**Kick-off: 8 g micro hobby servo**

Our customer sells robot kits and spares online to hobbyists and schools. It needs a servo that turns a small shaft to a commanded angle and drops into the micro-servo brackets people already own. We plan 300,000 a year. It will retail at about 5 €, so parts and assembly should stay near 2 €.

**Performance**
- 8 g without the lead.
- 0.147 N·m at stall on 6 V, drawing no more than 3 W.
- 0.05 N·m sustained: 0.5 kg hung 10 mm from the axis.
- 500° per second unloaded at 4.8 V.
- 180° of travel for pulses of 0.5 to 2.4 ms, repeated every 20 ms.

**What it must fit**
- Panel cut-out 23.5 x 12.5 mm; two 2 mm screws, 28.4 mm apart, on its long centre line.
- Output axis on that line, 5.8 mm from the middle.
- At most 17 mm behind the panel's front face, and 31 mm high over all.
- Horns with a 4.8 mm, 20-tooth spline, 3 mm long, held by a 2 mm self-tapping screw.
- Three-pin receiver header: 0.64 mm square pins on 2.54 mm pitch, supply in the middle. Lead at least 150 mm.

**Use and handling**
- Dry indoor use, 0 to 40 °C.
- Units travel in padded envelopes and get dropped on classroom floors: 1 m onto a hard floor, and a 10 N tug on the lead.
- Most returns in this market are burnt-out or stripped units. A shaft held still by a jammed linkage must not cook the servo.
- Teachers want pupils to see it working without opening it. The customer's colour is blue.

**Making it**
We are a plastics moulder with a bench-assembly line and a small machine shop. Our moulds open in a straight pull, without side actions, and our finest gear hob is module 0.3.

**Design reasoning**

**What a 12.5 mm slot leaves for the motor**

The cut-out settles the width. I draw the case 12 mm wide at its upper seam. The middle section's draft widens it to 12.2 mm at the lower one, and the length grows from 23 to 23.2 mm. That leaves 0.15 mm a side in the panel.

Inside I want the largest cheap motor that fits: a brushed can 10 mm across its round sides, 8 mm over its flats and 12 mm long. With the round sides toward the long walls, 0.96 mm of plastic remains beside it. A case 11.5 mm wide would leave 0.71 mm, and I want 0.9 mm on any long stretch that has to fill.

The motor stands upright at the end away from the output. Lying down, it would need a crown gear to turn the drive through a right angle, with one more distance to hold.

The winding has 10 Ω, and the controller is to hold it to 0.5 A. At 6 V that is at most the 3 W allowed, and it gives about 1.1 mN·m stalled. At 4.8 V it runs free at about 17,200 rpm. These two figures nearly fix the reduction. Speed allows at most 17,200 x 6 / 500 = 206:1. Torque, at 90% a mesh over four meshes, needs 0.147 / (0.0011 x 0.66), or about 203:1.

**204 to 1 on two axes**

Four meshes in a row, at about 5.8 mm each, would put the output 23 mm from the motor, the length of the whole case. So the wheels alternate between two axes: a fixed pin in the middle of the case, and the output axis. The motor sits 5.75 mm from the pin and the output 5.8 mm. The meshes are 12:59, 12:52, 13:44 and 12:34, which multiply to 204.

Could three meshes do it? Keeping 12:34 at the output leaves 72:1 for two meshes, or 12:102 each. At 5.8 mm centres that is module 0.10, with teeth about 0.2 mm deep. All plays together can open a mesh by 0.08 mm, too much of such a tooth. With four, the modules run 0.16, 0.18, 0.2 and 0.25, coarser toward the output as the load rises.

Metal wheels would be stronger, but we can't cut them. At module 0.3 these centres hold 38 teeth, say 12:26, and 204:1 would take seven meshes. Weight and price also speak against them: the output gear, about 0.4 g in plastic, would weigh 2.4 g in brass. So the three compound gears and the output gear are moulded.

I choose acetal over nylon. Nylon that grows 1% in damp air adds 0.05 mm to gear 1's radius of 4.9 mm, more than the mesh's 0.04 mm of centre clearance. Only the motor's pinion is metal, because it is pressed on a knurled shaft with a 0.38 mm rim under its teeth. It is parted from drawn brass rod that already carries the teeth, so the hob's limit doesn't matter.

At stall the last mesh carries 0.147 N·m / 3.85 mm = 38 N. Its face is 4.2 mm wide, against 0.6 mm on the first. I estimate 56 MPa of tooth bending at stall and 19 MPa at the sustained load, against 65 MPa yield. That is too thin at stall, as the root's notch raises it: the last mesh needs a wider face before release.

**Pins, bearings and the angle sensor**

The pin is 1 mm hardened steel, pressed into the deck and held at its top in the cover. The last mesh alone puts about 25 N on the upper end, 3 mm from the load: 75 N·mm over a section modulus of 0.098 mm³ is about 770 MPa, so soft steel is out.

The output turns directly in a ring under the cover's roof. Even if the ring took all 38 N, a 4.8 mm journal 0.9 mm long sees 9 MPa, so a ball bearing would be money spent for little.

A potentiometer sits under the output, its shaft rising through the deck into the gear. A sensor on its own gear would add backlash to the reading; here two slim ribs in the gear press on the shaft's flat with 0.02 mm of interference. The same 1 mm shaft carries gear 2 and steadies the output gear from below. I estimate 450 MPa in it at stall, so it is hardened steel, not brass.

A lug on the output gear meets two blocks in the cover at 95° each way, 5° beyond the commanded travel. The faces overlap by 1.0 mm² at 3.75 mm radius, so a stalled motor presses them with 39 MPa. ABS yields at about 40, so lug and blocks must be made taller.

**A case that keeps the centres**

A clamshell split lengthwise would put half of every bearing seat in each half, and any mismatch would go into the gear centres. I stack three pieces instead: a bottom cover, a middle case whose deck carries gears above and motor and sensor below, and a top cover with the ears. That cover holds the upper ends of pin and output, and a lip locates it with 0.05 mm of play a side. All three come out of straight-pull moulds. They are clear blue ABS, so the gears show. Polycarbonate is tougher but dearer and harder to fill at these walls.

Four 1 x 18 mm screws run from the base through the middle case into the top cover. Their heads sit in stepped corners, so nothing stands below the base. Small fillets at the ears' roots are there for the drops.

The control board lies under the potentiometer and stands on ribs of the bottom cover. A small controller times the pulse, reads the sensor and drives the motor through four MOSFETs. A 0.1 Ω resistor under them shows it the motor's current, for the 0.5 A limit. Stalled, the motor warms at about 2 K a second (2.7 W into 2.9 g of mostly steel), so the controller is to cut the current to 0.2 A after 2 s. That leaves 16% of the heat, 0.43 W.

The lead is a bought three-wire ribbon with its plug, about 180 mm long. A notch at the lower seam squeezes its 1.1 mm insulation to 0.9 mm, so that a tug meets the case before the solder. For shipping it is wound twice round the body.

**Putting it together**

The pin goes into the deck. The motor, with its pinion pressed on, is pushed into its pocket from below with a dab of glue. Potentiometer, lead and motor wires are soldered to the board on the bench, and this set follows from below; the free wire ends are then soldered to the motor's tags through the open base. Gears 1, 2, 3 and the output gear go on from above, greased. Then come the top cover, the bottom cover and the screws. For repair, the same four screws open the gear room.

**Against the brief**

- Mass: missed. The pieces add up to about 8.5 g without the lead: case 3.0, motor and pinion 3.25, gears and pin 0.8, sensor 0.6, board with its components 0.35 by estimate, screws 0.5. The torque needs this motor, so I ask the customer: will 8.5 g do?
- Stall torque: not shown. 204 x 0.0011 x 0.66 = 0.148 N·m rests on an estimated 90% a mesh; if the test falls short, the motor needs a stronger magnet. Its maker must also confirm that the copper fits. The switches add about 0.5 Ω by estimate, which would leave a 12 Ω winding 0.141 N·m. So the motor is wound to 10 Ω, same turns in thicker wire. Even at 40 °C, with 10.8 + 0.5 + 0.1 = 11.4 Ω, the 0.5 A for 0.147 N·m then takes 5.7 V of the 6 V. It needs the grease.
- Stall power: not shown. 0.5² x 11.4 and 0.06 W for the logic make 2.9 W, but a limit 2% high passes 3 W, so it must be trimmed on each unit. Without the limit the motor would draw 6² / 10.6 = 3.4 W.
- Sustained torque: met by calculation for the torque alone. The 0.2 A is 40% of the stall current and gives 0.4 x 0.147 = 0.059 N·m, against the 0.049 N·m that 0.5 kg needs; a third would give 0.047 N·m, just short. How hot 0.43 W makes the winding, loaded or jammed, is to be worked out for 40 °C; heat, creep and wear to be tested.
- Speed: 17,200 / 204 x 6 = 506° per second before gear drag, which will take more than this 1%: likely missed. The winding needs fewer, thicker turns, and the current limits must rise to match; to be tested.
- Travel: the stops allow 190°. The pulse response waits for the controller's program, which is still to be written. So does the stall protection.
- Cut-out, screws and axis: missed. The sizes fit, but the servo won't drop in. The lead leaves through an end wall, up to 4.3 mm above the base, so the servo must go in tilted, lead end first, and then spans √(23.2² + 4.3²) = 23.6 mm. The lead must leave through the base instead, threaded through the bottom cover before it is soldered, and lie within the 1.8 mm still free behind the panel; its new grip is to be worked out, and the fit to be tried in a bracket.
- Depth and height: met as drawn, 15.2 mm behind the panel and 28 mm over all. With the lead under the base they may grow to 17 and 29.8 mm, which leaves 1.2 mm of height for the wider last mesh and taller stops; whether its 1.1 mm wires turn flat in that space is to be tried.
- Spline, plug and lead length: met, with 20 teeth on 4.8 mm, 3 mm long, a 1.6 mm pilot for the screw, three contacts 2.54 mm apart, supply in the middle, and about 180 mm of lead.
- Drop, lead tug and running at 0 and 40 °C: to be tested.
- Visible works, in blue: met.
- Cost: not shown; parts and bench time at 300,000 a year are to be costed against 2 €. Moulded gears, plain bearings, a brushed motor and simple moulds serve it.

Known weak spots: there is no clutch, so forcing the horn can still strip teeth, and repeated stalls wear them; an overload clutch is still to be worked out. The gear moulds must hold 0.02 mm. I estimate 0.7° of backlash at the shaft, and about 2° with every play open. Nothing is sealed.

Open points, all of which hold up release:
- Lead exit through the base: not yet in the model that follows.
- Motor winding: its maker's word that the copper for 10 Ω fits, and a faster version.
- Controller's program: to be written, with the 0.5 A limit and the 0.2 A holding current, both raised to suit the faster winding.
- Gears and stops: wider last mesh, taller stops, clutch.
- Mass: the customer's answer on 8.5 g, plus the little that the changes above add.

design.py (build123d, millimetres) builds the pieces and their assembly, and ends with product, the parts list, where each made piece names the folder of its shop programs.

FILE: design.py
"""8 g micro servo: motor, four spur meshes, potentiometer and control board in a three-piece case.

The case's own axes: X along it from its middle, Y across it, Z from the base toward the spline."""

from math import acos, cos, pi, radians, sin, tan

from build123d import *


# Outside of the case
LENGTH, CORNER_R, EDGE_R = 23, 0.5, 0.25
WIDTH = 12  # at 11.5 the wall beside the motor is thinner than the 0.9 that ABS fills
DECK, SHOULDER, BOSS_TOP, SPLINE_TOP = 15.2, 20.8, 25, 28
LOW_SEAM = 3.8  # between bottom cover and middle case
OUTPUT_X, PIN_X, MOTOR_X = 5.8, 0, -5.75
BOSS_D, BOSS_EDGE_R, BLOCK_END, BLOCK_W = 11.2, 0.4, -2.8, 5.4
EAR_SPAN, EAR_T = 32.8, 2.2
EAR_PITCH, EAR_HOLE_D, EAR_SLOT = 28.4, 2.2, 1.5  # micro servo mount, for 2 mm screws
DIMPLE_X, DIMPLE_Y, DIMPLE_D, DIMPLE_DEPTH = 13.3, 3.1, 1.7, 0.25
MARK_X, MARK_D, MARK_DEPTH = -7, 2.2, 0.1
BOSS_MARK_X, BOSS_MARK_Y, BOSS_MARK_D = 8.9, 2.5, 1.2
RING_D, RING_Z = 6.2, 23.9  # the ring under the boss's roof: output bearing and thrust face
PAD_FROM, PAD_TO, PAD_T = -9.5, -4.8, 0.1  # a band across the roof, over the motor

# Walls, draft and fits of the mouldings
WALL, BOSS_WALL, ROOM_R = 1.1, 0.9, 0.3
DRAFT, LIP_DRAFT = 0.5, 5
FLARE = 0.1  # the middle case is flush with the top cover, and its draft widens it this much a side toward the lower seam
SIDE, END = WIDTH / 2 + FLARE - WALL, LENGTH / 2 + FLARE - WALL  # inner faces of the walls there
FIT, GAP, AIR = 0.02, 0.05, 0.15  # close fit that locates a shaft, locating fit, and free gap
RUN, FLOAT = 0.03, 0.1  # play of a gear's greased bore, and end float of each stack of gears
LEAD_IN, DECK_LEAD_IN, SHAFT_CHAMFER = 0.2, 0.3, 0.1
LIP_T, LIP_H, LIP_FROM = 0.85, 0.5, 3.8
RECESS = 0.2  # in the deck, under gear 1
CORE_X, CORE_Y, CORE_L, CORE_W, RELIEF_W = 0.1, 3.9, 3, 1.9, 3.6

# Case screws, in corner posts, their heads in steps of the base
SCREW_X, SCREW_Y, POST_R, STEP_R, STEP_H = 10.2, 4.7, 1.5, 1.35, 1.3
SCREW_D, SCREW_L, HEAD_D, HEAD_H, POINT_D, POINT_L = 1, 18, 1.9, 0.83, 0.2, 0.8
CLEAR_D, PILOT_D, CROSS_L, CROSS_W, CROSS_DEPTH = 1.2, 0.85, 1.1, 0.25, 0.5
SCREWS = [(i * SCREW_X, j * SCREW_Y) for i in (-1, 1) for j in (1, -1)]

# Motor and potentiometer stand in pockets against the underside of the deck
SEAT, POCKET_DEPTH = DECK - RECESS - WALL, 4
VOLTS, MOTOR_OHMS, STALL_AMPS = 6, 10, 0.5  # the controller limits the current; at 12 ohm the switches' resistance would cost stall torque
MOTOR_D, MOTOR_FLATS, MOTOR_L, CAP_L, CAN_CHAMFER = 10, 8, 12, 1.5, 0.4
NOSE_D, NOSE_L, TAIL_D, TAIL_L = 3.5, 0.8, 3, 0.6
MOTOR_SHAFT_D, KNURL_D, BUSH_PLAY = 0.8, 0.9, 0.02
MOTOR_TAG_Y, MOTOR_TAG_L, TAG_W, TAG_T = 3.2, 0.7, 1, 0.3
POT_D, POT_H, BUSH_D, PEG_D, PEG_X, PEG_L = 9, 4, 2.4, 1, 3.3, 0.9
LEG_X, LEG_PITCH, LEG_TIP_W, LEG_TIP_L = -3.2, 1.8, 0.5, 1.4  # the potentiometer stands on the shoulders of three legs in the board
POT_SHAFT_D, POT_SHAFT_TOP, FLAT_AT, FLAT_L = 1, 22.2, 0.25, 1.7
WIPER_D, WIPER_T, WIPER_Z, WIPER_FLOAT = 7, 1, 1.5, 0.2  # the rotor floats on its wiper spring, further each way than the output gear can move
# The output gear slides on the flatted shaft and never reaches its end. Two slim ribs on the flat leave the sensor no backlash.
TIP_ROOM, CRUSH, CRUSH_R, CRUSH_PITCH = 0.4, 0.02, 0.12, 0.46

# Gear train, 204:1, in precision moulds that hold centres and bores to 0.02. Teeth, bores, thrust faces and the output's journal
# run in plastic-safe silicone grease. Each mesh is module (DIN 780), pinion teeth, wheel teeth, pressure angle and centres.
MESHES = [
    (0.16, 12, 59, 20, PIN_X - MOTOR_X),
    (0.18, 12, 52, 20, OUTPUT_X - PIN_X),
    (0.2, 13, 44, 22.5, OUTPUT_X - PIN_X),
    (0.25, 12, 34, 25, OUTPUT_X - PIN_X),
]
MESH_PLAY, ROOT_ROOM = 0.04, 0.06  # centres beyond tight mesh, which give 0.03 to 0.04 of backlash, and room under the mating tips
ROOT_FILLET = 0.6  # height of the root fillets, in modules
# Tips are 0.07 to 0.11 wide. Contact ratios are 1.32 to 1.52, and 1.07 or more when all plays open a mesh by 0.08.
# The shifts make pinion and wheel about equally strong: teeth bend with 19 MPa at most at the sustained load and 56 at stall; acetal yields at 65.
PINION_SHIFT, PINION_OD, WHEEL_OD = [0.4, 0.25, 0.3, 0.25], [2.35, 2.62, 3.11, 3.6], [9.82, 9.7, 9.3, 8.98]
FACE = [0.6, 0.8, 2, 4.2]  # face widths of gears 1 to 3 and the output gear
GEAR_Z = [DECK - RECESS + FLOAT + sum(FACE[:k]) + k * AIR for k in range(len(FACE))]  # their undersides
GEAR_3_GROOVE, OUTPUT_GROOVE = (5, 6.8, 0.8), (3.2, 5.2, 2.4)  # cored rings: inside, outside and depth
WELL_R, WELL_DEPTH, WELL_D, WELL_FLOOR_D = [1.8, 2.5, 2], [0.15, 0.25, 0.4], 1.4, 1.1  # a well for the gate's scar under each of gears 1 to 3
TRENCH_DEPTH = 0.4  # a ring in the deck, in which the scar of gear 1 runs clear
PINION_Z, PINION_L, PINION_BORE, PINION_MOUTH = 14.9, 1.4, MOTOR_SHAFT_D, 1  # it stays under gear 3 through the rotor's end play
PIN_D, PIN_L, PIN_TOP, PIN_PRESS, PIN_EYE_D = 1, 12, 24.7, 0.015, 0.8  # the pin's end shows through an eye in the block
SOCKET_Z, SOCKET_D, HUB_D, HUB_CUT = GEAR_Z[3] + FACE[3] + FLOAT, 2.4, 4, 0.75
GEAR_ROOM_D, PINION_ROOM_D = 10.1, 4

# Output shaft: micro servo spline, 4.8 mm with 20 teeth, and the pilot for a 2 mm horn screw
SPLINE_D, SPLINE_TEETH, SPLINE_DEPTH, SPLINE_END_R, COLLAR_D = 4.8, 20, 0.2, 0.7, 5.6
JOURNAL_PLAY, HORN_HOLE_D, HORN_HOLE_DEPTH, HORN_R = 0.06, 1.6, 4.6, 10
TRAVEL, LUG_R, LUG_ANGLE, STOP_R, STOP_ANGLE = 95, 4.55, 36, 2.95, 30  # the stops lie 5 degrees past the commanded 90

# The lead lies twice round the body; the height and slope of its middle wire at both ends of each bend
WIRE_D, WRAP_X, WRAP_TOP, WRAP_R = 1.1, 13.4, 7.2, 3.6
WRAP_Z = [(3.4, 3.5, 4.2, 4.3, 4.5, 6.1, 6.6, 6.8), (7.2, 7.4, 8.2, 8.1, 7.9, 9.5, 10.5, 11.2)]
WRAP_CLIMB = (0, 0.05, 0.05, 0, 0.1, 0.25, 0.1, 0.05)
EXIT_X, EXIT_Z, NOTCH_H, THIN_WIRE_D = 15.6, 3, 0.9, 0.5  # the notch squeezes the insulation by 18%

# Control board, between the ribs of middle case and bottom cover
BOARD_Z, BOARD_T, BOARD_FROM, BOARD_TO, BOARD_W = LOW_SEAM + WIRE_D / 2, 0.8, -1.5, 10.4, 9.8
RIB_X, RIB_W, RIB_H, END_RIB_Y, END_TIP_Y = 2.2, 1, 0.7, 3.2, 2.4
LEAD_PADS = [(9.3, k * 1.3) for k in (1, 0, -1)]  # ground, supply, signal
POT_PADS = [(OUTPUT_X + LEG_X, k * LEG_PITCH) for k in (1, 0, -1)]  # ground, wiper, 3.3 V
MOTOR_PADS = [(1.25, 3.3), (-0.45, 3.3)]
LEAD_HOLE_D, LEG_HOLE_D, THIN_HOLE_D = 0.7, 0.8, 0.6
# The motor's wires rise past the board's corners and loop down into its back, so that the board can be lifted out
RISE_X, RISE_Y, LOOP_R, LOOP_TOPS = -1.95, 4.65, 1.6, (9.4, 8.6)

# Plug: JR type, for three 0.64 mm square pins on 2.54 mm pitch
PLUG_L, PLUG_W, PLUG_T, PLUG_PITCH, PLUG_X, PLUG_Z = 14, 7.9, 2.6, 2.54, -12, 13
PLUG_KEY, PLUG_NOSE, CAVITY, PIN_MOUTH, WINDOW_X, WINDOW_L = 0.6, 0.7, 1.7, 1, 5.5, 2.5
CONTACT_L, CONTACT_T = 11, 0.2

UP = (Align.CENTER, Align.CENTER, Align.MIN)
DOWN = (Align.CENTER, Align.CENTER, Align.MAX)


def polar(radius, angle):
    return radius * cos(angle), radius * sin(angle)


def involute(angle):
    return tan(angle) - angle


def tooth_root(foot, root_r, slope):
    """Three tangent arcs across a gap on the X axis, from the feet of its flanks, which lean by slope, down to root_r."""
    bottom, corner = Vector(root_r, 0), Vector(root_r, foot.Y - (foot.X - root_r) * tan(slope))
    floor, chord, wall = (corner - bottom).length, (foot - bottom).length, (foot - corner).length
    knee = (foot * floor + corner * chord + bottom * wall) / (floor + chord + wall)  # where the arcs meet
    side = Edge.make_tangent_arc(knee, foot - bottom, foot)
    return [side.mirror(Plane.XZ), Edge.make_three_point_arc((knee.X, -knee.Y), bottom, knee), side]


def toothed(module, teeth, pressure, shift, tip_r, root_r, turn):
    """Involute outline with fully rounded roots and one tooth centred on the angle turn (degrees)."""
    pressure, pitch = radians(pressure), 2 * pi / teeth
    base_r = module * teeth / 2 * cos(pressure)
    base_half = (pi / 2 + 2 * shift * tan(pressure)) / teeth + involute(pressure)
    foot_r = max(root_r + ROOT_FILLET * module, base_r)
    radii = [foot_r + (tip_r - foot_r) * (k / 4) ** 1.5 for k in range(5)]
    half = [base_half - involute(acos(base_r / r)) for r in radii]
    rising, falling = ([Vector(polar(r, side * h)) for r, h in zip(radii, half)] for side in (-1, 1))
    gap = pitch / 2 - half[0]
    root = tooth_root(Vector(polar(foot_r, gap)), root_r, acos(base_r / foot_r) + gap)
    tooth = [Edge.make_spline(rising), Edge.make_three_point_arc(rising[-1], (tip_r, 0), falling[-1]), Edge.make_spline(falling[::-1]),
             *(edge.rotate(Axis.Z, 180 / teeth) for edge in root)]
    return Face(Wire([edge.rotate(Axis.Z, turn + k * 360 / teeth) for k in range(teeth) for edge in tooth]))


def pinion_outline(mesh, toward):
    """The small gear of a mesh, with a tooth toward its wheel."""
    module, teeth, _, pressure, centres = MESHES[mesh]
    root_r = centres - WHEEL_OD[mesh] / 2 - ROOT_ROOM
    return toothed(module, teeth, pressure, PINION_SHIFT[mesh], PINION_OD[mesh] / 2, root_r, toward)


def wheel_outline(mesh, toward):
    """The large gear of a mesh, with a gap toward its pinion; its shift takes up the centres less their play."""
    module, small, teeth, pressure, centres = MESHES[mesh]
    angle = radians(pressure)
    working = acos(module * (small + teeth) / 2 * cos(angle) / (centres - MESH_PLAY))
    shift = (involute(working) - involute(angle)) * (small + teeth) / (2 * tan(angle)) - PINION_SHIFT[mesh]
    root_r = centres - PINION_OD[mesh] / 2 - ROOT_ROOM
    return toothed(module, teeth, pressure, shift, WHEEL_OD[mesh] / 2, root_r, toward + 180 / teeth)


def low_seam():
    """The outside of the case at its lower seam."""
    with BuildSketch(mode=Mode.PRIVATE) as plan:
        RectangleRounded(LENGTH + 2 * FLARE, WIDTH + 2 * FLARE, CORNER_R + FLARE)
    return plan.sketch


def room(inset=0, post=POST_R):
    """The inside of the case, between its walls and corner posts."""
    with BuildSketch(mode=Mode.PRIVATE) as plan:
        Rectangle(LENGTH - 2 * (WALL + inset), WIDTH - 2 * (WALL + inset))
        with Locations(*SCREWS):
            Circle(post, mode=Mode.SUBTRACT)
        along, across = plan.vertices().group_by(Axis.X), plan.vertices().group_by(Axis.Y)
        fillet(along[0] + along[-1] + across[0] + across[-1], ROOM_R)
    return plan.sketch


def motor_outline(more=0):
    with BuildSketch(mode=Mode.PRIVATE) as plan:
        Circle(MOTOR_D / 2 + more)
        Rectangle(MOTOR_FLATS + 2 * more, 2 * MOTOR_D, mode=Mode.INTERSECT)
    return plan.sketch


def sector(inner, outer, start, end):
    """Part of a ring, between two angles in degrees."""
    angles = [radians(a) for a in (start, (start + end) / 2, end)]
    inside, outside = ([polar(r, a) for a in angles] for r in (inner, outer))
    return Face(Wire([Edge.make_three_point_arc(*outside), Edge.make_line(outside[2], inside[2]),
                      Edge.make_three_point_arc(*inside[::-1]), Edge.make_line(inside[0], outside[0])]))


def drafted(plan, start, end, angle=DRAFT, edge_r=0):
    """A plan extruded from one height to another, narrowing by the draft on its way; edge_r rounds its far end."""
    way = (0, 0, 1 if end > start else -1)
    prisms = [Solid.extrude(Pos(0, 0, start) * face, (0, 0, end - start)) for face in plan.faces()]
    prisms = [p.draft(p.faces().filter_by(Plane.XY, reverse=True), Plane((0, 0, start), z_dir=way), angle) for p in prisms]
    return [p.fillet(edge_r, p.edges().group_by(Axis((0, 0, 0), way))[-1]) if edge_r else p for p in prisms]


def groove(inside, outside, depth):
    """A cored ring with a rounded floor, rising from z = 0."""
    with BuildPart(mode=Mode.PRIVATE) as ring:
        Cylinder(outside / 2, depth, align=UP)
        Hole(inside / 2)
        fillet(ring.edges().group_by(Axis.Z)[-1], (outside - inside) / 5)
    return ring.part


def lean(height):
    """What the draft takes off a wall over its height."""
    return height * tan(radians(DRAFT))


def make_top_cover():
    """Gear housing with the ears, the output bearing and the gear pin's socket; z = 0 on the deck."""
    shoulder, top, socket = SHOULDER - DECK, BOSS_TOP - DECK, SOCKET_Z - DECK
    ceiling, roof, ring = shoulder - WALL, top - BOSS_WALL, RING_Z - DECK
    stop_from, stop_h = TRAVEL + LUG_ANGLE / 2, BOSS_TOP - BOSS_WALL - GEAR_Z[3] - FACE[3] - AIR
    with BuildPart() as cover:
        with BuildSketch():
            RectangleRounded(LENGTH, WIDTH, CORNER_R)
        extrude(amount=shoulder, taper=DRAFT)
        fillet(cover.edges().group_by(Axis.Z)[-1], EDGE_R)
        # Slotted ears
        with BuildSketch(mode=Mode.PRIVATE) as ears:
            Rectangle(EAR_SPAN, WIDTH)
            with GridLocations(EAR_PITCH, 0, 2, 1):
                Circle(EAR_HOLE_D / 2, mode=Mode.SUBTRACT)
            with GridLocations(EAR_SPAN, 0, 2, 1):
                Rectangle(EAR_SPAN - EAR_PITCH, EAR_SLOT, mode=Mode.SUBTRACT)
            tips = ears.vertices().group_by(Axis.X)
            fillet(tips[0] + tips[-1], CORNER_R)
        add(drafted(ears.sketch, 0, EAR_T))
        # Fillets at the ears' roots, against a knock
        with BuildSketch(Plane.XZ):
            with Locations((0, EAR_T)):
                Rectangle(LENGTH + 2 * EDGE_R - 2 * lean(EAR_T), 2 * EDGE_R)
            with Locations((0, EAR_T + EDGE_R)), GridLocations(LENGTH + 2 * EDGE_R - 2 * lean(EAR_T), 0, 2, 1):
                Circle(EDGE_R, mode=Mode.SUBTRACT)
        extrude(amount=WIDTH / 2 - CORNER_R, both=True)
        with Locations((0, 0, EAR_T)), GridLocations(2 * DIMPLE_X, 2 * DIMPLE_Y, 2, 2):
            Cone(DIMPLE_D / 2 - DIMPLE_DEPTH, DIMPLE_D / 2, DIMPLE_DEPTH, align=DOWN, mode=Mode.SUBTRACT)
        # Round boss and square block
        with BuildSketch(mode=Mode.PRIVATE) as boss:
            with Locations(Location((OUTPUT_X, 0), 180)):
                Circle(BOSS_D / 2)
            with Locations(((BLOCK_END + OUTPUT_X) / 2, 0)):
                RectangleRounded(OUTPUT_X - BLOCK_END, BLOCK_W, CORNER_R)
        add(drafted(boss.sketch, shoulder - 2 * EDGE_R, top))
        fillet(cover.edges().group_by(Axis.Z)[-1], BOSS_EDGE_R)
        with Locations((MARK_X, 0, shoulder)):
            Cylinder(MARK_D / 2, MARK_DEPTH, align=DOWN, mode=Mode.SUBTRACT)
        with Locations((BOSS_MARK_X, BOSS_MARK_Y, top)):
            Cylinder(BOSS_MARK_D / 2, MARK_DEPTH, align=DOWN, mode=Mode.SUBTRACT)
        # Gear room, with the walls hollowed beside the wheels
        add(drafted(room(), 0, ceiling, edge_r=EDGE_R), mode=Mode.SUBTRACT)
        for x, height in ((PIN_X, ceiling), (OUTPUT_X, EAR_T - EDGE_R)):
            with Locations((x, 0)):
                Cone(GEAR_ROOM_D / 2, GEAR_ROOM_D / 2 - lean(height), height, align=UP, mode=Mode.SUBTRACT)
        with Locations(((PAD_FROM + PAD_TO) / 2, 0, ceiling)):
            Box(PAD_TO - PAD_FROM, WIDTH - WALL, PAD_T, align=DOWN)
        with BuildSketch(mode=Mode.PRIVATE) as bore:
            with Locations((OUTPUT_X, 0)):
                Circle(BOSS_D / 2 - BOSS_WALL + lean(shoulder))
        add(drafted(bore.sketch, 0, roof), mode=Mode.SUBTRACT)
        with Locations((PIN_X, 0, ceiling)):
            Cone(PINION_ROOM_D / 2, PINION_ROOM_D / 2 - lean(socket - ceiling), socket - ceiling, align=UP, mode=Mode.SUBTRACT)
        # Socket of the gear pin
        with Locations((PIN_X, 0, socket)):
            Cylinder(SOCKET_D / 2, roof - socket, align=UP)
            Cylinder((PIN_D + FIT) / 2, PIN_TOP + GAP - SOCKET_Z, align=UP, mode=Mode.SUBTRACT)
            Cylinder(PIN_EYE_D / 2, top - socket, align=UP, mode=Mode.SUBTRACT)
            Cone(PIN_D / 2 + LEAD_IN, PIN_D / 2, LEAD_IN, align=UP, mode=Mode.SUBTRACT)
        # End stops and output bearing
        with BuildSketch(Plane.XY.offset(roof)):
            with Locations((OUTPUT_X, 0)):
                for start in (stop_from, -stop_from - STOP_ANGLE):
                    add(sector(STOP_R, (BOSS_D - BOSS_WALL) / 2, start, start + STOP_ANGLE))
        extrude(amount=-stop_h)
        with Locations((OUTPUT_X, 0, ring)):
            Cylinder(RING_D / 2, roof - ring, align=UP)
            Cylinder((SPLINE_D + JOURNAL_PLAY) / 2, top - ring, align=UP, mode=Mode.SUBTRACT)
            Cone(SPLINE_D / 2 + LEAD_IN, SPLINE_D / 2, LEAD_IN, align=UP, mode=Mode.SUBTRACT)
        # Pilots of the case screws
        with Locations(*SCREWS):
            Cylinder(PILOT_D / 2, ceiling, align=UP, mode=Mode.SUBTRACT)
            Cone(CLEAR_D / 2, CLEAR_D / 2 - 2 * LEAD_IN, 2 * LEAD_IN, align=UP, mode=Mode.SUBTRACT)
    return cover.part


def make_middle_case():
    """Gear deck over the pockets of motor and potentiometer; z = 0 on the bottom cover."""
    deck, seat = DECK - LOW_SEAM, SEAT - LOW_SEAM
    mouth, board_back = seat - POCKET_DEPTH, BOARD_Z + BOARD_T + AIR - LOW_SEAM
    with BuildPart() as case:
        add(drafted(low_seam(), 0, deck))
        add(drafted(room(-FLARE), 0, mouth), mode=Mode.SUBTRACT)
        # Pockets
        add(drafted(Pos(MOTOR_X, 0) * motor_outline(GAP + lean(seat)), 0, seat, edge_r=EDGE_R), mode=Mode.SUBTRACT)
        with BuildSketch(Plane.XY.offset(mouth)):
            with Locations((OUTPUT_X, 0)):
                Circle(POT_D / 2 + GAP + lean(POCKET_DEPTH))
            with Locations((CORE_X, CORE_Y), (CORE_X, -CORE_Y)):
                SlotOverall(CORE_L, CORE_W)
            with Locations((MOTOR_X, 0)):
                RectangleRounded(END + MOTOR_X - 2 * GAP, RELIEF_W, CORNER_R, align=(Align.MAX, Align.CENTER))
        extrude(amount=POCKET_DEPTH, taper=DRAFT, mode=Mode.SUBTRACT)
        with BuildPart(mode=Mode.SUBTRACT):
            with Locations((OUTPUT_X, 0, mouth)):
                Cone(POT_D / 2 + DECK_LEAD_IN, POT_D / 2, DECK_LEAD_IN, align=UP)
            add(drafted(room(-FLARE), 0, seat), mode=Mode.INTERSECT)
        # Ribs that the board lies against
        with BuildSketch(mode=Mode.PRIVATE) as ribs:
            with Locations((RIB_X, 0)), GridLocations(0, 2 * SIDE, 1, 2):
                Rectangle(RIB_W, 2 * RIB_H)
            with Locations((END, 0)), GridLocations(0, 2 * END_RIB_Y, 1, 2):
                Rectangle(2 * RIB_H, RIB_W)
        add(drafted(ribs.sketch, mouth, board_back))
        # Lip for the top cover, left out where gear 1 runs
        with BuildSketch(mode=Mode.PRIVATE) as lip:
            add(room(GAP, POST_R + GAP))
            add(room(GAP + LIP_T, POST_R + GAP + LIP_T), mode=Mode.SUBTRACT)
            with Locations((PIN_X, 0)):
                Rectangle(2 * LIP_FROM, WIDTH, mode=Mode.SUBTRACT)
        add(drafted(lip.sketch, deck, deck + LIP_H, LIP_DRAFT))
        # Recess and trench under gear 1, and the thrust seats of gears 1 and 2
        with Locations((PIN_X, 0, deck - RECESS)):
            Cylinder(GEAR_ROOM_D / 2, RECESS, align=UP, mode=Mode.SUBTRACT)
            Cylinder(WELL_R[0] + WELL_D / 2, TRENCH_DEPTH, align=DOWN, mode=Mode.SUBTRACT)
        with Locations((PIN_X, 0, GEAR_Z[0] - LOW_SEAM)):
            Cylinder(WELL_R[0] - WELL_D / 2, FLOAT + TRENCH_DEPTH, align=DOWN)
        with BuildSketch(mode=Mode.PRIVATE) as hub:
            with Locations((OUTPUT_X, 0)):
                Circle(HUB_D / 2)
            with Locations((OUTPUT_X - HUB_CUT, 0)):
                Rectangle(HUB_D, HUB_D, align=(Align.MAX, Align.CENTER), mode=Mode.SUBTRACT)
        add(drafted(hub.sketch, deck - RECESS, GEAR_Z[1] - LOW_SEAM))
        # Holes in the deck, with lead-ins for the motor's nose and the potentiometer's bush and peg
        for x, d in ((MOTOR_X, NOSE_D), (OUTPUT_X, BUSH_D), (OUTPUT_X + PEG_X, PEG_D)):
            with Locations((x, 0, seat)):
                Cylinder((d + FIT) / 2, GEAR_Z[1] - SEAT, align=UP, mode=Mode.SUBTRACT)
                Cone(d / 2 + DECK_LEAD_IN, d / 2, DECK_LEAD_IN, align=UP, mode=Mode.SUBTRACT)
        # Blind socket that the gear pin is pressed into
        with Locations((PIN_X, 0, PIN_TOP - PIN_L - LOW_SEAM)):
            Cylinder((PIN_D - PIN_PRESS) / 2, PIN_L, align=UP, mode=Mode.SUBTRACT)
        with Locations((PIN_X, 0, GEAR_Z[0] - LOW_SEAM)):
            Cone(PIN_D / 2 - LEAD_IN, PIN_D / 2 + LEAD_IN, 2 * LEAD_IN, align=DOWN, mode=Mode.SUBTRACT)
        # Screw holes, cored from both ends
        flare = CLEAR_D / 2 + lean(deck / 2)
        with Locations((0, 0, deck / 2)), Locations(*SCREWS):
            Cone(flare, CLEAR_D / 2, deck / 2, align=DOWN, mode=Mode.SUBTRACT)
            Cone(CLEAR_D / 2, flare, deck / 2, align=UP, mode=Mode.SUBTRACT)
        # Half of the notch that grips the lead
        with BuildSketch(Plane.YZ.offset(END - GAP)):
            SlotOverall(3 * WIRE_D + AIR, NOTCH_H)
        extrude(amount=2 * WALL, mode=Mode.SUBTRACT)
    return case.part


def make_bottom_cover():
    """Tray with stepped corners for the screw heads; z = 0 is the base."""
    step_roof = STEP_H + WALL
    with BuildPart() as cover:
        add(drafted(low_seam(), LOW_SEAM, 0))
        fillet(cover.edges().group_by(Axis.Z)[0], EDGE_R)
        with BuildSketch(mode=Mode.PRIVATE) as steps:
            with GridLocations(2 * (SCREW_X + STEP_R), 2 * (SCREW_Y + STEP_R), 2, 2):
                RectangleRounded(4 * STEP_R, 4 * STEP_R, STEP_R)
        add(drafted(steps.sketch, 0, STEP_H), mode=Mode.SUBTRACT)
        # Inside, with the walls hollowed beside the motor
        add(drafted(room(-FLARE), LOW_SEAM, step_roof), mode=Mode.SUBTRACT)
        add(drafted(room(-FLARE, STEP_R + WALL), LOW_SEAM, WALL, edge_r=EDGE_R), mode=Mode.SUBTRACT)
        add(drafted(Pos(MOTOR_X, 0) * motor_outline(AIR), LOW_SEAM, SEAT - MOTOR_L - FLOAT), mode=Mode.SUBTRACT)
        # Ribs that carry the board; their tips stand above the rim and locate the cover
        with BuildSketch(Plane.XY.offset(WALL)):
            with Locations((RIB_X, SIDE), (RIB_X, -SIDE)):
                Rectangle(RIB_W, 2 * RIB_H)
            with Locations((END, END_TIP_Y), (END, -END_TIP_Y), (END, END_RIB_Y), (END, -END_RIB_Y), (-END, 0)):
                Rectangle(2 * RIB_H, RIB_W)
        extrude(amount=LOW_SEAM - WALL)
        side, end = SIDE - (RIB_H + GAP) / 2, END - (RIB_H + GAP) / 2
        with BuildSketch(mode=Mode.PRIVATE) as tips:
            with Locations((RIB_X, side), (RIB_X, -side)):
                Rectangle(RIB_W, RIB_H - GAP)
            with Locations((end, END_TIP_Y), (end, -END_TIP_Y), (-end, 0)):
                Rectangle(RIB_H - GAP, RIB_W)
        add(drafted(tips.sketch, LOW_SEAM, BOARD_Z, LIP_DRAFT))
        with Locations(*SCREWS):
            Cylinder(CLEAR_D / 2, LOW_SEAM, align=UP, mode=Mode.SUBTRACT)
        # Half of the notch that grips the lead
        with BuildSketch(Plane.YZ.offset(END - GAP)):
            with Locations((0, LOW_SEAM)):
                SlotOverall(3 * WIRE_D + AIR, NOTCH_H)
        extrude(amount=2 * WALL, mode=Mode.SUBTRACT)
    return cover.part


def compound_gear(stage, wheel_toward, pinion_toward, top, shaft_d, cored=None):
    """The wheel of one mesh under the pinion of the next; z = 0 is its underside."""
    height = top - GEAR_Z[stage]
    with BuildPart() as gear:
        extrude(wheel_outline(stage, wheel_toward), FACE[stage])
        extrude(pinion_outline(stage + 1, pinion_toward), height)
        if cored:
            with Locations(Location((0, 0, FACE[stage]), (180, 0, 0))):
                add(groove(*cored), mode=Mode.SUBTRACT)
        Cylinder((shaft_d + RUN) / 2, height, align=UP, mode=Mode.SUBTRACT)
        Cone(shaft_d / 2 + LEAD_IN, shaft_d / 2, LEAD_IN, align=UP, mode=Mode.SUBTRACT)
        with Locations((WELL_R[stage], 0)):
            Cone(WELL_D / 2, WELL_FLOOR_D / 2, WELL_DEPTH[stage], align=UP, mode=Mode.SUBTRACT)
    return gear.part


def make_gear_1():
    return compound_gear(0, 180, 0, GEAR_Z[2], PIN_D)


def make_gear_2():
    """It stands on the deck's hub, and carries a push on the spline down to it."""
    return compound_gear(1, 180, 180, GEAR_Z[3], POT_SHAFT_D)


def make_gear_3():
    return compound_gear(2, 0, 0, SOCKET_Z - FLOAT, PIN_D, GEAR_3_GROOVE)


def make_output_gear():
    """Last wheel with stop lug, journal and spline; z = 0 is its underside."""
    collar, lug, journal, tip = (z - GEAR_Z[3] for z in (RING_Z - FLOAT, BOSS_TOP - BOSS_WALL - AIR, BOSS_TOP, SPLINE_TOP))
    floor, flat_l = POT_SHAFT_TOP + TIP_ROOM - GEAR_Z[3], FLAT_L + TIP_ROOM - 2 * LEAD_IN
    with BuildPart() as gear:
        extrude(wheel_outline(3, 180), FACE[3])
        with BuildSketch(Plane.XY.offset(FACE[3])):
            Circle(COLLAR_D / 2)
            add(sector(SPLINE_D / 2, LUG_R, -LUG_ANGLE / 2, LUG_ANGLE / 2))
        extrude(amount=collar - FACE[3])
        with BuildSketch(Plane.XY.offset(collar)):
            add(sector(RING_D / 2 + FLOAT, LUG_R, -LUG_ANGLE / 2, LUG_ANGLE / 2))
        extrude(amount=lug - collar)
        Cylinder(SPLINE_D / 2, tip, align=UP)
        fillet(gear.edges().group_by(Axis.Z)[-1], SPLINE_END_R)
        with BuildSketch(Plane.XY.offset(journal)):
            with PolarLocations(SPLINE_D / 2, SPLINE_TEETH):
                Polygon((-SPLINE_DEPTH, 0), (SPLINE_DEPTH, -2 * SPLINE_DEPTH), (SPLINE_DEPTH, 2 * SPLINE_DEPTH), align=None)
        extrude(amount=tip - journal, mode=Mode.SUBTRACT)
        with Locations((0, 0, tip)):
            Cylinder(HORN_HOLE_D / 2, HORN_HOLE_DEPTH, align=DOWN, mode=Mode.SUBTRACT)
        # Underneath: cored ring, and the hole for the potentiometer's shaft, round where it bends and flatted at its end
        add(groove(*OUTPUT_GROOVE), mode=Mode.SUBTRACT)
        Cylinder((POT_SHAFT_D + FIT) / 2, floor, align=UP, mode=Mode.SUBTRACT)
        with Locations((FLAT_AT + GAP, 0, floor)):
            Box(POT_SHAFT_D / 2, POT_SHAFT_D, flat_l, align=(Align.MIN, Align.CENTER, Align.MAX))
        with Locations((FLAT_AT + CRUSH_R - CRUSH, 0, floor)), GridLocations(0, CRUSH_PITCH, 1, 2):
            Cylinder(CRUSH_R, flat_l - 2 * LEAD_IN, align=DOWN)
            with Locations((0, 0, 2 * LEAD_IN - flat_l)):
                Cone(CRUSH_R / 4, CRUSH_R, 2 * LEAD_IN, align=DOWN)
        Cone(POT_SHAFT_D / 2 + LEAD_IN, POT_SHAFT_D / 2 - LEAD_IN, 2 * LEAD_IN, align=UP, mode=Mode.SUBTRACT)
    return gear.part


def make_motor_pinion():
    with BuildPart() as pinion:
        extrude(pinion_outline(0, 0), PINION_L)
        Cylinder(PINION_BORE / 2, PINION_L, align=UP, mode=Mode.SUBTRACT)
        Cone(PINION_MOUTH / 2, 0, PINION_MOUTH / 2, align=UP, mode=Mode.SUBTRACT)
    return pinion.part


def make_control_board():
    """The bare board; its corners clear the screw posts."""
    with BuildPart() as board:
        with BuildSketch() as plan:
            with Locations(((BOARD_FROM + BOARD_TO) / 2, 0)):
                Rectangle(BOARD_TO - BOARD_FROM, BOARD_W)
            with Locations(*SCREWS):
                Circle(POST_R + AIR, mode=Mode.SUBTRACT)
            fillet(plan.vertices().group_by(Axis.X)[-1] + plan.vertices().group_by(Axis.Y)[0] + plan.vertices().group_by(Axis.Y)[-1], AIR)
            with Locations(*LEAD_PADS):
                Circle(LEAD_HOLE_D / 2, mode=Mode.SUBTRACT)
            with Locations(*POT_PADS):
                Circle(LEG_HOLE_D / 2, mode=Mode.SUBTRACT)
            with Locations(*[(x, -y) for x, y in MOTOR_PADS]):  # the board lies face down in the case
                Circle(THIN_HOLE_D / 2, mode=Mode.SUBTRACT)
        extrude(amount=BOARD_T)
    return board.part


def make_motor():
    """Steel can; z = 0 is its front face."""
    with BuildPart() as can:
        extrude(motor_outline(), CAP_L - MOTOR_L)
        chamfer(can.edges().group_by(Axis.Z)[-1], CAN_CHAMFER)
        Cylinder(NOSE_D / 2, NOSE_L, align=UP)
        chamfer(can.edges().group_by(Axis.Z)[-1], SHAFT_CHAMFER)
        Hole((MOTOR_SHAFT_D + BUSH_PLAY) / 2)
    return can.part


def make_motor_cap():
    """Brush holder with the rear bearing and two solder tags; z = 0 is its rear face."""
    with BuildPart() as cap:
        extrude(motor_outline(), CAP_L)
        Cylinder(TAIL_D / 2, TAIL_L, align=DOWN)
        with GridLocations(0, 2 * MOTOR_TAG_Y, 1, 2):
            Box(TAG_W, TAG_T, MOTOR_TAG_L, align=DOWN)
        Cylinder((MOTOR_SHAFT_D + BUSH_PLAY) / 2, CAP_L, align=UP, mode=Mode.SUBTRACT)
    return cap.part


def make_motor_shaft():
    """Its straight knurl bites into the pinion's drilled bore."""
    length = PINION_Z + PINION_L - SEAT + MOTOR_L - GAP
    with BuildPart() as shaft:
        Cylinder(MOTOR_SHAFT_D / 2, length, align=UP)
        with Locations((0, 0, length)):
            Cylinder(KNURL_D / 2, PINION_L, align=DOWN)  # the knurl is drawn at its tips
        ends = shaft.edges().filter_by(GeomType.CIRCLE).group_by(Axis.Z)
        chamfer(ends[0] + ends[-1], SHAFT_CHAMFER)
    return shaft.part


def make_potentiometer():
    """Body with its bush, clocking peg and three shouldered legs; z = 0 is its front face."""
    leg = SEAT - POT_H - BOARD_Z - BOARD_T
    with BuildPart() as pot:
        Cylinder(POT_D / 2, POT_H, align=DOWN)
        chamfer(pot.edges().group_by(Axis.Z)[-1], DECK_LEAD_IN)
        for x, d, length in ((PEG_X, PEG_D, PEG_L), (0, BUSH_D, PEG_L)):
            with Locations((x, 0)):
                Cylinder(d / 2, length, align=UP)
            chamfer(pot.edges().group_by(Axis.Z)[-1], SHAFT_CHAMFER)
        with Locations((LEG_X, 0, -POT_H)), GridLocations(0, LEG_PITCH, 1, 3):
            Box(TAG_T, TAG_W, leg, align=DOWN)
            Box(TAG_T, LEG_TIP_W, leg + LEG_TIP_L, align=DOWN)
        chamfer(pot.edges().filter_by(Axis.X).group_by(Axis.Z)[0], LEAD_IN)
        Hole((POT_SHAFT_D + BUSH_PLAY) / 2)
        with Locations((0, 0, WIPER_Z - POT_H - WIPER_FLOAT)):
            Cylinder(WIPER_D / 2 + LEAD_IN, WIPER_T + 2 * WIPER_FLOAT, align=UP, mode=Mode.SUBTRACT)
    return pot.part


def make_potentiometer_shaft():
    """Its wiper disc keeps it in the body; its flat enters the output gear."""
    length = POT_SHAFT_TOP - SEAT + POT_H
    with BuildPart() as shaft:
        Cylinder(POT_SHAFT_D / 2, length, align=UP)
        chamfer(shaft.edges().filter_by(GeomType.CIRCLE), SHAFT_CHAMFER)
        with Locations((0, 0, WIPER_Z)):
            Cylinder(WIPER_D / 2, WIPER_T, align=UP)
        with Locations((FLAT_AT, 0, length)):
            Box(POT_SHAFT_D, POT_SHAFT_D, FLAT_L, align=(Align.MIN, Align.CENTER, Align.MAX), mode=Mode.SUBTRACT)
    return shaft.part


def make_gear_pin():
    with BuildPart() as pin:
        Cylinder(PIN_D / 2, PIN_L, align=UP)
        chamfer(pin.edges().filter_by(GeomType.CIRCLE), PIN_D / 10)
    return pin.part


def make_case_screw():
    with BuildPart() as screw:
        Cylinder(HEAD_D / 2, HEAD_H, align=UP)
        fillet(screw.edges().group_by(Axis.Z)[-1], HEAD_H / 2)
        Cylinder(SCREW_D / 2, SCREW_L - POINT_L, align=DOWN)
        with Locations((0, 0, -SCREW_L)):
            Cone(POINT_D / 2, SCREW_D / 2, POINT_L, align=UP)
        with Locations((0, 0, HEAD_H)), PolarLocations(0, 2, angular_range=180):
            Box(CROSS_L, CROSS_W, CROSS_DEPTH, align=DOWN, mode=Mode.SUBTRACT)
    return screw.part


def make_plug():
    """Socket housing, lying along x from its mouth; two bevelled edges key it."""
    with BuildPart() as plug:
        Box(PLUG_L, PLUG_W, PLUG_T, align=(Align.MIN, Align.CENTER, Align.CENTER))
        chamfer(plug.edges().filter_by(Axis.X).group_by(Axis.Z)[-1], PLUG_KEY)
        with GridLocations(0, PLUG_PITCH, 1, 3):
            Box(2 * PLUG_NOSE, PIN_MOUTH, PIN_MOUTH, mode=Mode.SUBTRACT)
            with Locations((PLUG_NOSE, 0)):
                Box(PLUG_L, CAVITY, CAVITY, align=(Align.MIN, Align.CENTER, Align.CENTER), mode=Mode.SUBTRACT)
            with Locations((WINDOW_X, 0)):
                Box(WINDOW_L, PIN_MOUTH, PLUG_T, align=DOWN, mode=Mode.SUBTRACT)
    return plug.part


def make_contact():
    with BuildPart() as contact:
        with BuildSketch(Plane.YZ):
            Rectangle(CAVITY, CAVITY)
            Rectangle(CAVITY - 2 * CONTACT_T, CAVITY - 2 * CONTACT_T, mode=Mode.SUBTRACT)
        extrude(amount=CONTACT_L)
    return contact.part


MIDDLE = PLUG_T + GAP + WIDTH / 2
PLUG_Y = PLUG_T / 2 - MIDDLE


def place(x, y, z, turn=0):
    return Location((0, 0, MIDDLE), (90, 0, 0)) * Location((x, y, z), (turn, 0, 0))


def world(x, y, z):
    return [x, -z, y + MIDDLE]


def cable(d, finish, stations):
    """A wire through (point, direction) pairs in the case's axes."""
    return {"d": d, "finish": finish, "through": [["case", world(*p), list(Vector(u, -w, v).normalized())] for p, (u, v, w) in stations]}


def lead_wire(k, colour):
    """Wire k (-1, 0, 1) of the ribbon: from its pad through the notch, twice round the body and into its contact."""
    aside, floor, inner = k * WIRE_D, WIRE_D / 2 - MIDDLE, WRAP_X - WRAP_R
    # It leaves flat, and twists a quarter turn in its first loop
    twist = aside * cos(pi / 4)
    stations = [((LEAD_PADS[1][0], -aside, LOW_SEAM), (1, 0, 0)), ((LENGTH / 2, -aside, LOW_SEAM), (1, 0, 0)),
                ((EXIT_X - twist, (floor - twist) / 2, (LOW_SEAM + EXIT_Z) / 2 + twist), (0, -1, 0)), ((LENGTH / 2, floor, EXIT_Z + aside), (-1, 0, 0))]
    bends = [((-inner, floor), (-1, 0)), ((-WRAP_X, floor + WRAP_R), (0, 1)), ((-WRAP_X, WRAP_TOP - WRAP_R), (0, 1)), ((-inner, WRAP_TOP), (1, 0)),
             ((inner, WRAP_TOP), (1, 0)), ((WRAP_X, WRAP_TOP - WRAP_R), (0, -1)), ((WRAP_X, floor + WRAP_R), (0, -1)), ((inner, floor), (-1, 0))]
    for heights in WRAP_Z:
        stations += [((*at, z + aside), (*way, climb)) for (at, way), z, climb in zip(bends, heights, WRAP_CLIMB)]
    stations += [((PLUG_X + x, PLUG_Y, PLUG_Z + k * PLUG_PITCH), (-1, 0, 0)) for x in (PLUG_L, CONTACT_L)]
    return cable(WIRE_D, colour, stations)


def motor_wire(side, pad, top):
    """From the motor's tag on one side, up past the board and over in a loop into its pad."""
    z = SEAT - MOTOR_L - MOTOR_TAG_L + THIN_WIRE_D / 2
    tag, rise, end = Vector(MOTOR_X + TAG_W / 2, side * MOTOR_TAG_Y), Vector(RISE_X, side * RISE_Y), Vector(pad)
    out, away, up = (rise - tag).normalized(), (Vector(end.X, side * end.Y) - rise).normalized(), Vector(0, 0, 1)
    crest = rise + away * LOOP_R
    over = (end - crest).normalized()
    stations = [(tag, z, out), (rise - out * LOOP_R, z, out), (rise, z + LOOP_R, up), (rise, top - LOOP_R, up), (crest, top, away),
                (end - over * LOOP_R, top, over), (end, top - LOOP_R, -up), (end, BOARD_Z + BOARD_T, -up)]
    return cable(THIN_WIRE_D, "red plastic", [((at.X, at.Y, height), way) for at, height, way in stations])


if __name__ == "__main__":
    screw, contact = make_case_screw(), make_contact()
    assembly = Compound(children=[
        place(0, 0, LOW_SEAM) * make_middle_case(),  # Middle case-1
        place(0, 0, DECK) * make_top_cover(),  # Top cover-1
        place(0, 0, 0) * make_bottom_cover(),  # Bottom cover-1
        *[place(x, y, STEP_H, 180) * screw for x, y in SCREWS],  # Case screw
        place(MOTOR_X, 0, SEAT) * make_motor(),  # Motor-1
        place(MOTOR_X, 0, SEAT - MOTOR_L) * make_motor_cap(),  # Motor cap-1
        place(MOTOR_X, 0, SEAT - MOTOR_L + GAP) * make_motor_shaft(),  # Motor shaft-1
        place(MOTOR_X, 0, PINION_Z) * make_motor_pinion(),  # Motor pinion-1
        place(PIN_X, 0, PIN_TOP - PIN_L) * make_gear_pin(),  # Gear pin-1
        place(PIN_X, 0, GEAR_Z[0]) * make_gear_1(),  # Gear 1-1
        place(OUTPUT_X, 0, GEAR_Z[1]) * make_gear_2(),  # Gear 2-1
        place(PIN_X, 0, GEAR_Z[2]) * make_gear_3(),  # Gear 3-1
        place(OUTPUT_X, 0, GEAR_Z[3]) * make_output_gear(),  # Output gear-1
        place(OUTPUT_X, 0, SEAT) * make_potentiometer(),  # Potentiometer-1
        place(OUTPUT_X, 0, SEAT - POT_H) * make_potentiometer_shaft(),  # Potentiometer shaft-1
        place(0, 0, BOARD_Z + BOARD_T, 180) * make_control_board(),  # Control board-1
        place(PLUG_X, PLUG_Y, PLUG_Z, -90) * make_plug(),  # Plug-1
        *[place(PLUG_X + PLUG_NOSE, PLUG_Y, PLUG_Z + k * PLUG_PITCH, -90) * contact for k in (-1, 0, 1)],  # Contact
    ])

    SHAFTWARD, BASEWARD = [0, -1, 0], [0, 1, 0]
    CASE = "ABS"  # a transparent grade
    BLUE = "#0040d8 clear"
    MOTOR = f"M10 brushed DC motor 10 x 8 x 12 with knurled shaft and {MOTOR_OHMS} ohm winding, {VOLTS} V {STALL_AMPS} A stall limit, 22000 rpm"
    POT = "rotary potentiometer 5 kOhm, 9 mm, 210 degrees, board legs, flatted hardened steel shaft"
    LEAD = "power and signal lead with JR plug, 3-pin 2.54 mm, DC 6 V 3 A"
    ratio = [-wheel / small for _, small, wheel, *_ in MESHES]

    def hinge(name, x, z, **more):
        return {"name": name, "type": "hinge", "on": "case", "moves": name, "at": world(x, 0, z), "axis": SHAFTWARD, **more}

    product = {
        "name": "8 g micro servo",
        "yearly": 300000,
        "pieces": {
            "Top cover": {"folder": "top_cover", "material": CASE, "finish": BLUE},
            "Middle case": {"folder": "middle_case", "material": CASE, "finish": BLUE},
            "Bottom cover": {"folder": "bottom_cover", "material": CASE, "finish": BLUE},
            "Motor pinion": {"folder": "motor_pinion", "material": "brass C360", "finish": "brass"},
            "Gear 1": {"folder": "gear_1", "material": "acetal (POM)", "finish": "white plastic"},
            "Gear 2": {"folder": "gear_2", "material": "acetal (POM)", "finish": "white plastic"},
            "Gear 3": {"folder": "gear_3", "material": "acetal (POM)", "finish": "white plastic"},
            "Output gear": {"folder": "output_gear", "material": "acetal (POM)", "finish": "white plastic"},
            "Control board": {"folder": "control_board", "material": "FR4", "finish": "green plastic"},
            "Case screw": {"bought": "TAPPING 1x18"},
            "Gear pin": {"bought": f"hardened ground steel pin {PIN_D} x {PIN_L}, 58 HRC", "material": "bearing steel 100Cr6", "finish": "steel"},
            "Motor": {"bought": MOTOR, "material": "steel", "finish": "zinc steel", "grams": 2.9},
            "Motor cap": {"bought": MOTOR, "material": "PA6", "finish": "black plastic", "grams": 0.25},
            "Motor shaft": {"bought": MOTOR, "material": "steel", "finish": "steel", "grams": 0.06},
            "Potentiometer": {"bought": POT, "material": "PA6", "finish": "black plastic", "grams": 0.4},
            "Potentiometer shaft": {"bought": POT, "material": "stainless steel 420", "finish": "steel", "grams": 0.2},  # 450 MPa at stall, too much for brass
            "Plug": {"bought": LEAD, "material": "PA6", "finish": "black plastic", "grams": 0.2},
            "Contact": {"bought": LEAD, "material": "phosphor bronze", "finish": "gold", "grams": 0.05},
        },
        "bodies": {
            "case": ["Middle case-1"],
            "output": ["Output gear-1", "Potentiometer shaft-1"],
            "gear 3": ["Gear 3-1"],
            "gear 2": ["Gear 2-1"],
            "gear 1": ["Gear 1-1"],
            "rotor": ["Motor shaft-1", "Motor pinion-1"],
        },
        "joins": [
            ["Motor-1", "Middle case-1", "glue"],
            ["Potentiometer-1", "Middle case-1", "glue"],
            ["Motor pinion-1", "Motor shaft-1", "press"],
            ["Gear pin-1", "Middle case-1", "press"],
            ["Potentiometer-1", "Control board-1", "solder"],
        ],
        "joints": [
            hinge("output", OUTPUT_X, (RING_Z + BOSS_TOP) / 2, range=[-TRAVEL, TRAVEL]),
            hinge("gear 3", PIN_X, GEAR_Z[2] + FACE[2]),
            hinge("gear 2", OUTPUT_X, GEAR_Z[1] + FACE[1]),
            hinge("gear 1", PIN_X, GEAR_Z[0] + FACE[0]),
            hinge("rotor", MOTOR_X, SEAT),
        ],
        "stops": [{"joint": "output", "at": at, "between": ["Output gear-1", "Top cover-1"]} for at in (-TRAVEL, TRAVEL)],
        "couples": [
            {"follows": "gear 3", "drive": "output", "ratio": ratio[3], "between": ["Gear 3-1", "Output gear-1"]},
            {"follows": "gear 2", "drive": "gear 3", "ratio": ratio[2], "between": ["Gear 2-1", "Gear 3-1"]},
            {"follows": "gear 1", "drive": "gear 2", "ratio": ratio[1], "between": ["Gear 1-1", "Gear 2-1"]},
            {"follows": "rotor", "drive": "gear 1", "ratio": ratio[0], "between": ["Motor pinion-1", "Gear 1-1"]},
        ],
        # Held to 0.5 A, the motor stalls at 1.1 mN m; x 204 x 66% (greased, 90% a mesh) is 0.147 N m, 40% of it for sustained use.
        # At 4.8 V it runs free at 17200 rpm; / 204 is over 500 degrees a second.
        "drives": [{"joint": "output", "by": ["Motor-1", "Motor shaft-1"], "rated": 0.05, "peak": 0.147, "speed": 500, "brake": False}],
        "tools": [{"on": "Output gear-1", "at": world(OUTPUT_X + HORN_R, 0, SPLINE_TOP), "payload_kg": 0.5}],
        # Supply rail: 4.8 to 6 V, 1 A, from the receiver through the plug and the red and black wires to J1 and the MOSFET bridge Q1 to Q4.
        # Logic rail: 3.3 V, 10 mA, from the regulator U2 to the controller U1 and the potentiometer.
        # Command: a pulse of 0.5 to 2.4 ms every 20 ms, on the white wire to U1.
        # Motor: from the 1 A bridge through two thin red wires. U1 reads its current on R1, 0.1 ohm, under the bridge,
        # and holds it to 0.5 A, and to 0.2 A after 2 s of stall.
        # Potentiometer: its three legs stand in the board, its wiper on U1's analog input. There is no brake or stop button.
        "cables": [
            *(lead_wire(k, colour) for k, colour in zip((-1, 0, 1), ("black plastic", "#d01820 plastic", "white plastic"))),
            *(motor_wire(side, pad, top) for side, pad, top in zip((1, -1), MOTOR_PADS, LOOP_TOPS)),
        ],
        "order": [
            {"put": ["Middle case-1"]},
            {"put": ["Gear pin-1"], "from": SHAFTWARD, "travel": 8},
            {"group": "motor", "steps": [
                {"put": ["Motor-1", "Motor cap-1", "Motor shaft-1"]},
                {"put": ["Motor pinion-1"], "from": SHAFTWARD, "travel": 5},
            ]},
            {"put": ["@motor"], "from": BASEWARD, "travel": 18},
            # Potentiometer, lead and motor wires are soldered to the board on the bench. The board is the handle, and its
            # outline turns the peg to its hole; the wires' free ends are then soldered to the motor's tags from the open base.
            {"group": "sensor", "steps": [
                {"put": ["Control board-1"]},
                {"put": ["Potentiometer-1", "Potentiometer shaft-1"], "from": SHAFTWARD, "travel": 5},
            ]},
            {"put": ["@sensor"], "from": BASEWARD, "travel": 22},
            # Each gear is greased on its teeth, bore and end faces, and the output gear on its journal too
            {"put": ["Gear 1-1"], "from": SHAFTWARD, "travel": 12},
            {"put": ["Gear 2-1"], "from": SHAFTWARD, "travel": 12},
            {"put": ["Gear 3-1"], "from": SHAFTWARD, "travel": 12},
            {"put": ["Output gear-1"], "from": SHAFTWARD, "travel": 10},  # slid onto the flat until it stands on gear 2
            {"put": ["Top cover-1"], "from": SHAFTWARD, "travel": 16},
            {"put": ["Bottom cover-1"], "from": BASEWARD, "travel": 8},
            {"put": [f"Case screw-{n + 1}" for n in range(len(SCREWS))], "from": BASEWARD, "travel": 22},
            # The lead goes in soldered to the board; this step only winds it up and tucks its plug under the case
            {"put": ["Plug-1", "Contact-1", "Contact-2", "Contact-3"], "from": [-1, 0, 0], "travel": 20},
        ],
        "show": [
            {"move": {"output": 90}, "seconds": 1.2},
            {"move": {"output": -90}, "seconds": 2},
            {"move": {"output": 45}, "seconds": 1.6},
            {"move": {"output": 0}, "seconds": 1.2},
        ],
        "spec": {"grams": 8, "volts": VOLTS, "watts": VOLTS * STALL_AMPS, "loads": [{"joint": "output", "newton_metres": 0.147}]},
    }
